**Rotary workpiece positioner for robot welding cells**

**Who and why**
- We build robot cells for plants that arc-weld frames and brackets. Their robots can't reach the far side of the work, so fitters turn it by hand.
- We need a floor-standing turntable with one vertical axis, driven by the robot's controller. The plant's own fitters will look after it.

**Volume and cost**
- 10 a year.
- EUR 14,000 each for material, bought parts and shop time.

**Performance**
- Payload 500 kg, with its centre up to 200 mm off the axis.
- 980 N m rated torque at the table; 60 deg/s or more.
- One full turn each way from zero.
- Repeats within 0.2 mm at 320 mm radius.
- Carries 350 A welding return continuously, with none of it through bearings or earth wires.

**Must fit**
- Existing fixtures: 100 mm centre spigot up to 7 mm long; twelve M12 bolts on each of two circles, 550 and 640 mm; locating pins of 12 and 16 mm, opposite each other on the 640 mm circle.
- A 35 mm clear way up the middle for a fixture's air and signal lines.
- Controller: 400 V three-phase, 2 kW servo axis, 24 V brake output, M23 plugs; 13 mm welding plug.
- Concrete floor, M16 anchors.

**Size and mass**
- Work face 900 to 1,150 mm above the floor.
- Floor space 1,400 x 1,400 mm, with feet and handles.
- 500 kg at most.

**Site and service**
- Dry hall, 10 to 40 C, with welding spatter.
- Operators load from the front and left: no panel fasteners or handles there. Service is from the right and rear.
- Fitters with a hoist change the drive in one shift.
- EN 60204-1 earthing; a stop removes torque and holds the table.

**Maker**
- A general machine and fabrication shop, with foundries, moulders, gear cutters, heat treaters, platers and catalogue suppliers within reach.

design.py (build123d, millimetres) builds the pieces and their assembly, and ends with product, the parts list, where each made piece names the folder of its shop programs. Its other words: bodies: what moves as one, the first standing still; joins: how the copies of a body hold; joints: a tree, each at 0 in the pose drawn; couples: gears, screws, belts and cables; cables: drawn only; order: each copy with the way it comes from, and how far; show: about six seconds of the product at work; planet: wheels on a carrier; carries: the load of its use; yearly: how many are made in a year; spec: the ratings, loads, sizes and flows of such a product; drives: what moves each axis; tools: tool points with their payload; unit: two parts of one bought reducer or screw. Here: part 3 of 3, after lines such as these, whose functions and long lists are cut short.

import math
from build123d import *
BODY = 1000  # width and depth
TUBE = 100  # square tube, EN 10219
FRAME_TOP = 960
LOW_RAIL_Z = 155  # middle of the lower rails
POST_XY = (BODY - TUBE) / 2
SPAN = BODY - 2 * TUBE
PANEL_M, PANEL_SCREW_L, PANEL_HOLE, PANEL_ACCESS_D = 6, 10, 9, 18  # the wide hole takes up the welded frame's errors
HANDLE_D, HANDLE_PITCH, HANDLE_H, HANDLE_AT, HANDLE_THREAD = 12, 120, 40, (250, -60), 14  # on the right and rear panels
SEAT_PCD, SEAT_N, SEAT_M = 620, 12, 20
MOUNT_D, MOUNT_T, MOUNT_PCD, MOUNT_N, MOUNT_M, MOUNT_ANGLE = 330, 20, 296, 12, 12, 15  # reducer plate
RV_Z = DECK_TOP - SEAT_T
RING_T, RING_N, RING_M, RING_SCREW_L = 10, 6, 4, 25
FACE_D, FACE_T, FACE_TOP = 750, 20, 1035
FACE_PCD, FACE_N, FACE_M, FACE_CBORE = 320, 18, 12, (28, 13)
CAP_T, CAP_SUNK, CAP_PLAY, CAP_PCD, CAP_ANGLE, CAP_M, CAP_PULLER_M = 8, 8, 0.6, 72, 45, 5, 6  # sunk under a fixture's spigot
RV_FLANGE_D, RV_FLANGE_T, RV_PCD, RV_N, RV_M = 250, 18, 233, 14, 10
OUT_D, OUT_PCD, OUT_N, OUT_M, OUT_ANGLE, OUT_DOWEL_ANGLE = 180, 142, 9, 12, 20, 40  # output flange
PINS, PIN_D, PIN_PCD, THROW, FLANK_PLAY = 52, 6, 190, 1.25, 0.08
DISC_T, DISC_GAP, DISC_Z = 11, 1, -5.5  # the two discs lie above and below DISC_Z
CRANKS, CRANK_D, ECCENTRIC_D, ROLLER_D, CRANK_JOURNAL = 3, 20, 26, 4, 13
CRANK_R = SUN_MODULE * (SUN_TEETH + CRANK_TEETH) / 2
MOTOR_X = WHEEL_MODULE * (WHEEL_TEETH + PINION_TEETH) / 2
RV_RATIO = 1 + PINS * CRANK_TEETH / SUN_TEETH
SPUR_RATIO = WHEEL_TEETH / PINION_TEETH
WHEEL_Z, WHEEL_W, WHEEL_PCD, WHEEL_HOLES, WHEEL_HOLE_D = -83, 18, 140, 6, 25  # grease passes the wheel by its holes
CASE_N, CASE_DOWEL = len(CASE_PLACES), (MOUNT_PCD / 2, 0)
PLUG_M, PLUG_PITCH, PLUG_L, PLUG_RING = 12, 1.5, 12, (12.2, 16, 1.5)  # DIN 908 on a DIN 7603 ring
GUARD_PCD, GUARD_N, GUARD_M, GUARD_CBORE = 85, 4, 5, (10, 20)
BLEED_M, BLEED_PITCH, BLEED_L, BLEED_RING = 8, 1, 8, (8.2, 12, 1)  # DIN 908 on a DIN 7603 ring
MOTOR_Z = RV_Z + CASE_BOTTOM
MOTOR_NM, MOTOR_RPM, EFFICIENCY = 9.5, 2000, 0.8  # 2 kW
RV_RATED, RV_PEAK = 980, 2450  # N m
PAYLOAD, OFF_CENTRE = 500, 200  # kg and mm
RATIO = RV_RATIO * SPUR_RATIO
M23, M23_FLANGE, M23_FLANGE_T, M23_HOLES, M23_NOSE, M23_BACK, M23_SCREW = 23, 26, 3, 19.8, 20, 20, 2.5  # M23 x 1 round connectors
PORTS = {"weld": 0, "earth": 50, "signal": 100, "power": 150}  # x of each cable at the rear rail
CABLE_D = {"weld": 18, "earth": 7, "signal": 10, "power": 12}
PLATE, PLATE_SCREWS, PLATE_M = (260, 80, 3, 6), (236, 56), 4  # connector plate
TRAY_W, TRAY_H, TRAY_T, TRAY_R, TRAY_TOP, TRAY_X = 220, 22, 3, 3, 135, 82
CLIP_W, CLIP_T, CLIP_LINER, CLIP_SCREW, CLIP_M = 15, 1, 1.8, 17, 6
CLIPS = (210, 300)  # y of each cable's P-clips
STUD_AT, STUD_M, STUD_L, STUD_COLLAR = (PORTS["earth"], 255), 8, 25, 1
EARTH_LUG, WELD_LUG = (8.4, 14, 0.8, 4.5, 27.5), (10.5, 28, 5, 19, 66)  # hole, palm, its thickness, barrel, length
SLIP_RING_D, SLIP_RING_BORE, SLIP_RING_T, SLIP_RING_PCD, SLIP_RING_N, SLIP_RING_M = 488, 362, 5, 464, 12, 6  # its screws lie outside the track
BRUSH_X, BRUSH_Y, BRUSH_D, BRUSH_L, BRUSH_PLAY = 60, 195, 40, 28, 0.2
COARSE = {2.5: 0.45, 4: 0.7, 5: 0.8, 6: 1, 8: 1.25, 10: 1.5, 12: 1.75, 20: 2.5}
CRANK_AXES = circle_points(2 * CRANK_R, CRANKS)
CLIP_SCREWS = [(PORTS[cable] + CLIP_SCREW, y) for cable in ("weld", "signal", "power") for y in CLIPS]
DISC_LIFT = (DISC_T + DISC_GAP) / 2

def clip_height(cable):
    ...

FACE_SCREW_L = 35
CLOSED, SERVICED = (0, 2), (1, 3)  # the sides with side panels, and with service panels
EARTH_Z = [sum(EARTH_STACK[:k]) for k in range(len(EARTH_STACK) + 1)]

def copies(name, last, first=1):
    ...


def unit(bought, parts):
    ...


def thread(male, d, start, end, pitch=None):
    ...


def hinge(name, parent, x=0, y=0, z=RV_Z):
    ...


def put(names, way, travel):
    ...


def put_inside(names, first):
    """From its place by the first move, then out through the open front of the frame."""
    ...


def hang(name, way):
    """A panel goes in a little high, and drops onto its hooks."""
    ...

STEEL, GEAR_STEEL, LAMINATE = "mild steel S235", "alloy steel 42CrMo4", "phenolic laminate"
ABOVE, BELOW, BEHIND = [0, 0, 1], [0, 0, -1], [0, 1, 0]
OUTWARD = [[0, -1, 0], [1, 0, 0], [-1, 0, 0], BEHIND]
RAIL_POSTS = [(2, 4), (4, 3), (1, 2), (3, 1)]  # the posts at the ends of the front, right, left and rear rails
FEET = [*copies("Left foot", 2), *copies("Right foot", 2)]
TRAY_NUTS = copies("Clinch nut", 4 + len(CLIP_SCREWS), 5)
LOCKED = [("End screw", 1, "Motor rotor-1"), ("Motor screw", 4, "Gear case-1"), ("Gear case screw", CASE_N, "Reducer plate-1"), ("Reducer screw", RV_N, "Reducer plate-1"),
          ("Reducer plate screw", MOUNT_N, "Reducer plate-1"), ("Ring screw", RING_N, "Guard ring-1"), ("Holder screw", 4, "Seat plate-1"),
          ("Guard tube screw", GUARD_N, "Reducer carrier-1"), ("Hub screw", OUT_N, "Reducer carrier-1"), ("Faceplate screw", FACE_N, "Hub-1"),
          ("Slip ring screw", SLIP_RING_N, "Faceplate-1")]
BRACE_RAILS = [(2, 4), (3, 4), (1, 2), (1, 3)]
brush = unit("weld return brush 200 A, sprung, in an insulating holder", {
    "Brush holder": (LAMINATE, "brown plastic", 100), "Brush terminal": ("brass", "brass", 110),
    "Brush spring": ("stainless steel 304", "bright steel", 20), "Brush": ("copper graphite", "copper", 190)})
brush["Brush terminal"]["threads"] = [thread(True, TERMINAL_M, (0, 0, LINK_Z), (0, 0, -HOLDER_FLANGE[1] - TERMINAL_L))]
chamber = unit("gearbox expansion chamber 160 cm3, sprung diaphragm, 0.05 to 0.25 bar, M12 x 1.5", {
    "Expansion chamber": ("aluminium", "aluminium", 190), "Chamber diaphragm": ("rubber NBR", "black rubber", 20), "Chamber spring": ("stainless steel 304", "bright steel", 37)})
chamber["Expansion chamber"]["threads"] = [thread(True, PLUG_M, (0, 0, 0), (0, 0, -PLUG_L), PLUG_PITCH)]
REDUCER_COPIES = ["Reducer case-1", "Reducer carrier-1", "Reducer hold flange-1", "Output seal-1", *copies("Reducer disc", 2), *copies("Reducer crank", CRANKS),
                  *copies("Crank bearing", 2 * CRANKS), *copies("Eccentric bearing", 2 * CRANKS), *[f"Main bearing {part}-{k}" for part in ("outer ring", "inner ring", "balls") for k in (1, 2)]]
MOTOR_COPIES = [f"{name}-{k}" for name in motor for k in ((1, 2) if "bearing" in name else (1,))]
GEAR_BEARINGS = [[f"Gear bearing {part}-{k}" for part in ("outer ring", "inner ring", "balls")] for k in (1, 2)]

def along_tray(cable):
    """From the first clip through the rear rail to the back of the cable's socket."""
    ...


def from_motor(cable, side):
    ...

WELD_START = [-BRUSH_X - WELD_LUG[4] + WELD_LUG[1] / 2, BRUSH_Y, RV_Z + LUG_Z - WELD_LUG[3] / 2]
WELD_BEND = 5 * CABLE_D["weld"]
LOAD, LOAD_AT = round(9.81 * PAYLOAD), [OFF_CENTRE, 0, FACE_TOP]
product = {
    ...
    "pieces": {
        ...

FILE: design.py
        **unit("crimp cable lug 95 mm2, M10", {"Weld lug": ("copper, tinned", "tin", 60)}),
        **unit("crimp cable lug 2.5 mm2, M8", {"Earth lug": ("copper, tinned", "tin", 1.5)}),
        **unit("toothed lock washer DIN 6798 A M8, spring steel", {"Earth washer": ("spring steel", "zinc steel", 0.6)}),
        "Motor plug": {"bought": "M23 angled cable plug, keyed, with the insert for its cable", "material": "zinc", "finish": "nickel-plated", "grams": 130,
                       "threads": [thread(False, M23, (0, 0, M23_NOSE / 4), (0, 0, M23_NOSE), 1)]},
        "Handle": {"bought": "bow handle 120 mm, 12 mm bar, tapped M6", "material": "aluminium", "finish": "black paint", "grams": 54,
                   "threads": [thread(False, PANEL_M, (0, y, 0), (0, y, HANDLE_THREAD)) for y in (-HANDLE_PITCH / 2, HANDLE_PITCH / 2)]},
        "Faceplate screw": {"bought": "low head cap screw M12 x 35, class 8.8, DIN 7984", "material": "steel, class 8.8", "finish": "blackened steel", "grams": 39,
                            "threads": [thread(True, FACE_M, (0, 0, -3 * COARSE[FACE_M]), (0, 0, -FACE_SCREW_L))]},
        "Grease plug": {"bought": "screw plug DIN908 M12x1.5, steel, hexagon socket 6", "material": STEEL, "finish": "zinc steel", "grams": 13.4,
                        "threads": [thread(True, PLUG_M, (0, 0, 0), (0, 0, -PLUG_L), PLUG_PITCH)]},
        "Bleed plug": {"bought": "screw plug DIN908 M8x1, steel, hexagon socket 4", "material": STEEL, "finish": "zinc steel", "grams": 5,
                       "threads": [thread(True, BLEED_M, (0, 0, 0), (0, 0, -BLEED_L), BLEED_PITCH)]},
        "Panel screw": {"bought": "hex flange bolt M6 x 10, class 8.8, zinc plated, DIN 6921", "material": "steel, class 8.8", "finish": "zinc steel", "grams": 7,
                        "threads": [thread(True, PANEL_M, (0, 0, -2 * COARSE[PANEL_M]), (0, 0, -PANEL_SCREW_L))]},
        "Earth stud": {"bought": "weld stud M8 x 25, ISO 13918 PT, steel 4.8, copper plated", "material": STEEL, "finish": "copper plated steel", "grams": 8.2,
                       "threads": [thread(True, STUD_M, (0, 0, 2 * STUD_COLLAR), (0, 0, STUD_L))]},
        "Reducer O-ring": {"bought": "ORING 207x3"}, "Guard tube O-ring": {"bought": "ORING 66x3"}, "Motor O-ring": {"bought": "ORING 90x3"},
        "Seat screw": {"bought": "ISO4762 M20x35", "finish": "blackened steel"}, "Ring screw": {"bought": "ISO4762 M4x25"},
        "Reducer plate screw": {"bought": "ISO4762 M12x35", "finish": "blackened steel"}, "Hub screw": {"bought": "ISO4762 M12x30", "finish": "blackened steel"},
        "Slip ring screw": {"bought": "ISO10642 M6x16"}, "Handle screw": {"bought": "ISO4762 M6x12"},
        "Stud washer": {"bought": "ISO7089 M10"}, "Earth lug washer": {"bought": "ISO7089 M8"},
        "Cap screw": {"bought": "countersunk screw M5 x 16, polyamide PA66, hexagon socket 3", "material": "polyamide PA66", "finish": "white plastic", "grams": 0.5,
                      "threads": [thread(True, CAP_M, (0, 0, -CAP_M), (0, 0, -16))]},
        "Reducer screw": {"bought": "ISO4762 M10x35", "finish": "blackened steel"},
        "Jack screw": {"bought": "ISO4026 M12x70", "finish": "blackened steel"}, "Jack nut": {"bought": "ISO4032 M12", "finish": "blackened steel"},
        "Gear case screw": {"bought": "ISO4762 M8x80"}, "Motor screw": {"bought": "ISO4762 M8x25"}, "End screw": {"bought": "ISO10642 M8x20"},
        "Guard tube screw": {"bought": "ISO4762 M5x20"}, "Holder screw": {"bought": "ISO4762 M6x25"}, "Socket screw": {"bought": "ISO4762 M2.5x6"},
        "Plate screw": {"bought": "ISO4762 M4x8"}, "Clip screw": {"bought": "ISO4762 M6x10"},
        "Clinch nut": {"bought": "CLINCH M6"}, "Lug nut": {"bought": "ISO4032 M10"}, "Earth nut": {"bought": "ISO4032 M8"}, "Dowel": {"bought": "ISO2338 10x24"},
    },
    # Each cage of balls or rollers creeps round at a speed of its own, and here rides with a neighbour
    # Each brush slides in its holder as it wears, and here stands with the frame
    "bodies": {
        "frame": [],
        "table": ["Faceplate-1", "Hub-1", "Centre cap-1", "Guard tube-1", "Guard tube O-ring-1", "Reducer carrier-1", "Reducer hold flange-1", "Dowel-3",
                  "Insulator-1", "Centring sleeve-1", "Insulating dowel-1", "Slip ring-1", *copies("Slip ring screw", SLIP_RING_N),
                  *copies("Insulating bush", FACE_N), *copies("Faceplate washer", FACE_N), *copies("Hub washer", OUT_N),
                  "Bleed plug-1", "Bleed ring-1", "Gear bearing outer ring-1", *copies("Main bearing inner ring", 2), *copies("Main bearing balls", 2), *copies("Crank bearing", 2 * CRANKS),
                  *copies("Faceplate screw", FACE_N), *copies("Hub screw", OUT_N), *copies("Guard tube screw", GUARD_N), *copies("Cap screw", 2)],
        **{f"crank {k}": [f"Reducer crank-{k}"] for k in range(1, CRANKS + 1)},
        **{f"disc {k}": [f"Reducer disc-{k}", *copies("Eccentric bearing", k * CRANKS, (k - 1) * CRANKS + 1)] for k in (1, 2)},
        "centre gear": ["Centre gear-1", "Wheel key-1", "Input wheel-1", *copies("Gear bearing inner ring", 2), *copies("Gear bearing balls", 2)],
        "rotor": ["Motor rotor-1", "Motor brake disc-1", "Pinion key-1", "Pinion-1", "End washer-1", "End screw-1", *copies("Motor bearing inner ring", 2), *copies("Motor bearing balls", 2)],
    },
    "joins": [
        # MIG welds; the deck is stitched, to keep it flat
        *[["Deck-1", piece, "weld"] for piece in (*copies("Post", 4), *copies("Rail", 4), *copies("Corner brace", 4))],
        *[[rail, f"Post-{k}", "weld"] for rail, ends in zip([*copies("Rail", 7), "Connector rail-1"], 2 * RAIL_POSTS) for k in ends],
        *[[f"Corner brace-{n}", f"Rail-{k}", "weld"] for n, ends in enumerate(BRACE_RAILS, 1) for k in ends],
        *[["Seat ring-1", piece, "weld"] for piece in ("Deck-1", *copies("Corner brace", 4))],
        *[[foot, f"Post-{k}", "weld"] for foot, k in zip(FEET, (2, 1, 4, 3))],
        # Hooks and tabs are set by a jig from the upper rail, so that the frame's errors fall in the panel's lower gap
        *[[f"Panel hook-{k + 1}", f"Rail-{k // 2 + 1}", "weld"] for k in range(8)],
        *[[f"{name}-{k + 1}", f"Post-{RAIL_POSTS[sides[k // 2]][k % 2]}", "weld"] for name, sides in (("Panel tab", CLOSED), ("Tapped tab", SERVICED)) for k in range(4)],
        ["Cable tray-1", "Rail-5", "weld"], ["Cable tray-1", "Connector rail-1", "weld"], ["Earth stud-1", "Cable tray-1", "weld"],
        # Clinch nuts are pressed into the flat blank, before it is folded and coated; here they go into the finished piece
        *[[f"Clinch nut-{k + 1}", f"Side panel-{k // 2 + 1}", "press"] for k in range(4)],
        *[[nut, "Cable tray-1", "press"] for nut in TRAY_NUTS],
        # The m6 dowels in the reducer's H7 holes, and the lip seal's rubber rim and lip, are tight by their tolerances and drawn at nominal size
        ["Dowel-1", "Reducer case-1", "press"], ["Dowel-2", "Gear case-1", "press"], ["Dowel-3", "Reducer carrier-1", "press"], ["Dowel-4", "Reducer plate-1", "press"],
        ["Insulating dowel-1", "Hub-1", "glue"], ["Mastering bush-1", "Seat plate-1", "press"],
        *[[piece, "Centre gear-1", "press"] for piece in ("Input wheel-1", *copies("Gear bearing inner ring", 2))],
        ["Guard tube seal-1", "Gear case-1", "press"],
        # The drive reverses: its screws are torqued and set with medium thread-locker, which a key undoes; it is no lasting glue
        *[[screw, nut, "glue"] for name, count, nut in LOCKED for screw in copies(name, count)],
    ],
    "joints": [
        {**hinge("table", "frame"), "range": [-360, 360]},  # the controller's limits; there is no hard stop
        *[hinge(f"crank {k}", "table", x, y) for k, (x, y) in enumerate(CRANK_AXES, 1)],
        # Each disc rides on the eccentrics of all three crankshafts, and here hangs on the first
        *[hinge(f"disc {k}", "crank 1", CRANK_R, side * THROW, RV_Z + DISC_Z + side * DISC_LIFT) for k, side in ((1, 1), (2, -1))],
        hinge("centre gear", "frame", z=RV_Z + WHEEL_Z),
        hinge("rotor", "frame", MOTOR_X, z=MOTOR_Z),
    ],
    "couples": [
        *[{"follows": f"crank {k}", "drive": "table", "ratio": -PINS, "between": [f"Reducer crank-{k}", "Reducer carrier-1"], "unit": True} for k in range(1, CRANKS + 1)],
        *[{"follows": f"disc {k}", "drive": "table", "ratio": PINS, "between": [f"Reducer disc-{k}", "Reducer carrier-1"], "unit": True} for k in (1, 2)],
        {"follows": "centre gear", "drive": "table", "ratio": RV_RATIO, "between": ["Centre gear-1", "Reducer crank-1"], "planet": True},
        {"follows": "rotor", "drive": "centre gear", "ratio": -SPUR_RATIO, "between": ["Pinion-1", "Input wheel-1"]},
    ],
    # Motor and gearing give 1340 N m; the controller limits them to the reducer's ratings.
    "drives": [{"joint": "table", "by": ["Motor stator-1", "Motor rotor-1"], "rated": min(RV_RATED, MOTOR_NM * RATIO * EFFICIENCY), "peak": RV_PEAK,
                "speed": round(6 * MOTOR_RPM / RATIO), "brake": True}],
    "tools": [{"on": "Faceplate-1", "at": LOAD_AT, "payload_kg": PAYLOAD}],
    "carries": [{"on": ["Faceplate-1"], "newtons": LOAD}],
    # The amplifier, the fuses, the brake output and the two-channel stop circuit are in the robot's controller: a stop removes torque and lets the brake close.
    # 400 V three-phase, 5 A rated, 15 A peak, from the amplifier: power socket, power cable (4 x 1.5 mm2), motor winding.
    # 24 V, 0.9 A, from the brake output: power socket, the power cable's screened pair (2 x 1 mm2), brake coil.
    # 5 V, 0.2 A, from the amplifier's feedback input: signal socket, signal cable, encoder and the winding's thermistor.
    # Protective earth: the power socket's contact, to the motor by the power cable, and by 2.5 mm2 to the frame's stud; the panels are bonded at their bare tabs.
    # Welding return, 350 A at 100%: the faceplate's unpainted top, slip ring, two brushes, their link, 95 mm2 cable (H01N2-D), weld socket.
    # Faceplate, brushes and socket are all insulated from drive and frame, so that no welding current can pass a bearing or the earth wire.
    # Each cable is crimped to the contacts of its plug, socket or lug, and here only ends at its back
    "cables": [
        {"d": CABLE_D["power"], "finish": "orange plastic", "through": from_motor("power", 1)},
        {"d": CABLE_D["signal"], "finish": "grey plastic", "through": from_motor("signal", -1)},
        {"d": CABLE_D["weld"], "finish": "black rubber", "through": [
            ["frame", WELD_START, [-1, 0, 0]], ["frame", [WELD_START[0] - WELD_BEND, BRUSH_Y, WELD_START[2] - WELD_BEND], BELOW],
            ["frame", [PORTS["weld"], CLIPS[0] - CLIP_W - WELD_BEND, TRAY_TOP + clip_height("weld") + WELD_BEND], BELOW], *along_tray("weld")]},
        {"d": CABLE_D["earth"], "finish": "green-yellow plastic", "through": [
            ["frame", [STUD_AT[0], STUD_AT[1] + EARTH_LUG[4] - EARTH_LUG[1] / 2, TRAY_TOP + EARTH_Z[3] + EARTH_LUG[3] / 2], BEHIND],
            ["frame", [PORTS["earth"], SPAN / 2, LOW_RAIL_Z], BEHIND],
            ["frame", [PORTS["signal"], POST_XY, LOW_RAIL_Z - 20], [1, 0, 0]], ["frame", [PORTS["power"] - 5, BODY / 2 + PLATE[2] - M23_NOSE, LOW_RAIL_Z - 8], BEHIND]]},
    ],
    # The frame is welded upside down; then its seat is milled and it is painted, before the jack screws go in; here it is built as it stands
    "order": [
        {"put": ["Deck-1"]},
        put(["Seat ring-1"], BELOW, 50),
        put(copies("Post", 4), BELOW, 50),
        *[put([f"Rail-{k}"], way, 150) for k, way in enumerate(OUTWARD, 1)],
        put(copies("Corner brace", 4), BELOW, FRAME_TOP),
        *[put([rail], way, 150) for rail, way in zip([*copies("Rail", 7, 5), "Connector rail-1"], OUTWARD)],
        *[put(copies("Panel hook", 2 * k + 2, 2 * k + 1), way, 80) for k, way in enumerate(OUTWARD)],
        *[put(copies(name, 2 * n + 2, 2 * n + 1), OUTWARD[k], 60) for name, sides in (("Panel tab", CLOSED), ("Tapped tab", SERVICED)) for n, k in enumerate(sides)],
        put(FEET, BELOW, 30),
        # The frame is now stress-relieved at 600 C; the tray's plated nuts and the earth stud stay out of the furnace
        {"group": "tray", "steps": [{"put": ["Cable tray-1"]}, put(TRAY_NUTS, BELOW, 30)]},
        put(["@tray"], BELOW, 150),
        put_inside(["Earth stud-1"], [0, 0, 300]),
        put(copies("Jack screw", 4), ABOVE, 100),
        put(copies("Jack nut", 4), ABOVE, 100),
        {"group": "reducer", "steps": [{"put": REDUCER_COPIES}, put(["Dowel-1"], BELOW, 50)]},
        {"group": "centre gear", "steps": [
            {"put": ["Centre gear-1"]}, put(["Wheel key-1"], [1, 0, 0], 30), put(["Input wheel-1"], BELOW, 40), put(GEAR_BEARINGS[0], ABOVE, 30), put(GEAR_BEARINGS[1], BELOW, 30)]},
        {"group": "gear case", "steps": [
            {"put": ["Gear case-1"]}, put(["Guard tube seal-1"], ABOVE, 100), put(["Wave spring-1"], ABOVE, 100), put(["Dowel-2"], ABOVE, 30),
            put(["Plug ring-1"], BELOW, 30), put(["Grease plug-1"], BELOW, 30), put(["Plug ring-2"], [1, 0, 0], 30), put(["Grease plug-2"], [1, 0, 0], 30)]},
        {"group": "motor", "steps": [
            {"put": MOTOR_COPIES}, put(["Pinion key-1"], [1, 0, 0], 80), put(["Pinion-1"], ABOVE, 50), put(["End washer-1"], ABOVE, 20), put(["End screw-1"], ABOVE, 40)]},
        {"group": "guard tube", "steps": [{"put": ["Guard tube-1"]}, put(["Guard tube O-ring-1"], BELOW, 170)]},
        {"group": "seat", "steps": [
            {"put": ["Seat plate-1"]}, put(["Mastering bush-1"], ABOVE, 40), put(["Guard ring-1"], ABOVE, 30), put(copies("Ring screw", RING_N), BELOW, 40),
            *[put([f"{name}-{k}" for name in brush], BELOW, 80) for k in (1, 2)], put(copies("Holder screw", 4), BELOW, 60),
            put(["Brush link-1"], BELOW, 40), put(["Lug washer-2"], BELOW, 40), put(["Lug nut-2"], BELOW, 40)]},
        {"group": "hub", "steps": [{"put": ["Hub-1"]}, put(["Insulating dowel-1"], ABOVE, 30)]},
        # The drive is built and run on the bench, turned over for all that comes from below
        {"group": "drive", "steps": [
            {"put": ["Reducer plate-1"]},
            put(["Dowel-4"], ABOVE, 30),
            put(["@reducer"], ABOVE, 80),
            put(copies("Reducer screw", RV_N), ABOVE, 80),
            put(["Reducer O-ring-1"], BELOW, 40),
            put(["@centre gear"], BELOW, 40),  # in plain view, and turned by its wheel until its teeth fall into the three crank gears
            put(["@gear case"], BELOW, 100),  # a dab of grease keeps the wave spring in its seat
            put(copies("Gear case screw", CASE_N), BELOW, 130),
            put(["Motor O-ring-1"], BELOW, 30),
            put(["@motor"], BELOW, 80),
            put(copies("Motor screw", 4), BELOW, 250),
            put(["@guard tube"], ABOVE, 200),
            put(copies("Guard tube screw", GUARD_N), ABOVE, 60),
            # Grease is now pumped in slowly at the side plug until it shows at the bleed hole, with the chamber's port stopped; it is no piece here
            put(["Bleed ring-1"], ABOVE, 30),
            put(["Bleed plug-1"], ABOVE, 30),
            put(["Plug ring-3"], BELOW, 30),
            put([f"{name}-1" for name in chamber], BELOW, 30),  # empty, so that its whole stroke is left for the warm grease
            put(["@seat"], ABOVE, 130),
            put(copies("Reducer plate screw", MOUNT_N), ABOVE, 100),
            put(["Dowel-3"], ABOVE, 60),
            put(["@hub"], ABOVE, 60),
            put(copies("Hub washer", OUT_N), ABOVE, 40),
            put(copies("Hub screw", OUT_N), ABOVE, 70)]},
        put(["@drive"], ABOVE, 400),  # on the hoist, by eye bolts in the hub
        put(copies("Seat washer", SEAT_N), ABOVE, 60),
        put(copies("Seat screw", SEAT_N), ABOVE, 90),
        put(["Centring sleeve-1"], ABOVE, 30),
        put(["Insulator-1"], ABOVE, 30),
        {"group": "faceplate", "steps": [{"put": ["Faceplate-1"]}, put(["Slip ring-1"], BELOW, 30), put(copies("Slip ring screw", SLIP_RING_N), BELOW, 30)]},
        put(["@faceplate"], ABOVE, 40),
        put(copies("Insulating bush", FACE_N), ABOVE, 40),
        put(copies("Faceplate washer", FACE_N), ABOVE, 40),
        put(copies("Faceplate screw", FACE_N), ABOVE, 60),
        put(["Centre cap-1"], ABOVE, 30),
        put(copies("Cap screw", 2), ABOVE, 40),
        # The harness is made and tested on its plate, and goes in through the rear rail, plugs and lugs first; with its clips off, the plate draws out again
        {"group": "connector plate", "steps": [
            {"put": ["Connector plate-1"]}, put(["Power socket-1", "Signal socket-1"], BEHIND, 40), put(copies("Socket screw", 8), BEHIND, 40),
            put(["Weld socket-1"], BEHIND, 50), put(["Weld socket nut-1"], [0, -1, 0], 50)]},
        put(["@connector plate"], BEHIND, 60),
        put(copies("Plate screw", 4), BEHIND, 40),
        put(copies("Motor plug", 2), BEHIND, BODY / 2),
        *[put_inside([name], [0, 0, -400]) for name in ("Weld lug-1", "Lug washer-1", "Lug nut-1")],
        put_inside([*copies("Weld clip", 2), *copies("Large clip", 2), *copies("Small clip", 2)], [0, 0, 200]),
        put_inside(copies("Clip screw", len(CLIP_SCREWS)), [0, 0, 200]),
        *[put_inside([name], [0, 0, 200]) for name in ("Stud washer-1", "Earth nut-1", "Earth lug washer-1", "Earth lug-1", "Earth lug washer-2", "Earth washer-1", "Earth nut-2")],
        # Each side panel hangs by itself while its two screws are driven straight through the opposite opening
        *[step for n, way in enumerate([OUTWARD[k] for k in CLOSED], 1) for step in (
            {"group": f"side panel {n}", "steps": [{"put": [f"Side panel-{n}"]}, *[
                {"put": [f"Clinch nut-{2 * n + half - 1}"], "path": [[5 * v for v in way], [side * 60 * way[1], -side * 60 * way[0], 0], [-50 * v for v in way]]}
                for half, side in enumerate((-1, 1))]]},
            hang(f"@side panel {n}", way),
            put(copies("Panel screw", 2 * n, 2 * n - 1), [-v for v in way], BODY + TUBE))],
        *[step for n, way in enumerate([OUTWARD[k] for k in SERVICED], 1) for step in (
            {"group": f"service panel {n}", "steps": [
                {"put": [f"Service panel-{n}"]}, put(copies("Handle", 2 * n, 2 * n - 1), way, 30), put(copies("Handle screw", 4 * n, 4 * n - 3), [-v for v in way], 60)]},
            hang(f"@service panel {n}", way),
            put(copies("Panel screw", 2 * n + 4, 2 * n + 3), way, 60))],
    ],
    "show": [{"move": {"table": 40}, "seconds": 1}, {"move": {"table": 360}, "seconds": 4.8, "steady": True}, {"move": {"table": 320}, "seconds": 1}],
    "spec": {
        "size": [None, None, FACE_TOP],
        "grams": 380000,
        "volts": 400, "watts": 2000,
        "loads": [{"on": "Faceplate-1", "newtons": LOAD, "way": BELOW, "at": LOAD_AT}, {"joint": "table", "newton_metres": RV_RATED}],
    },
}
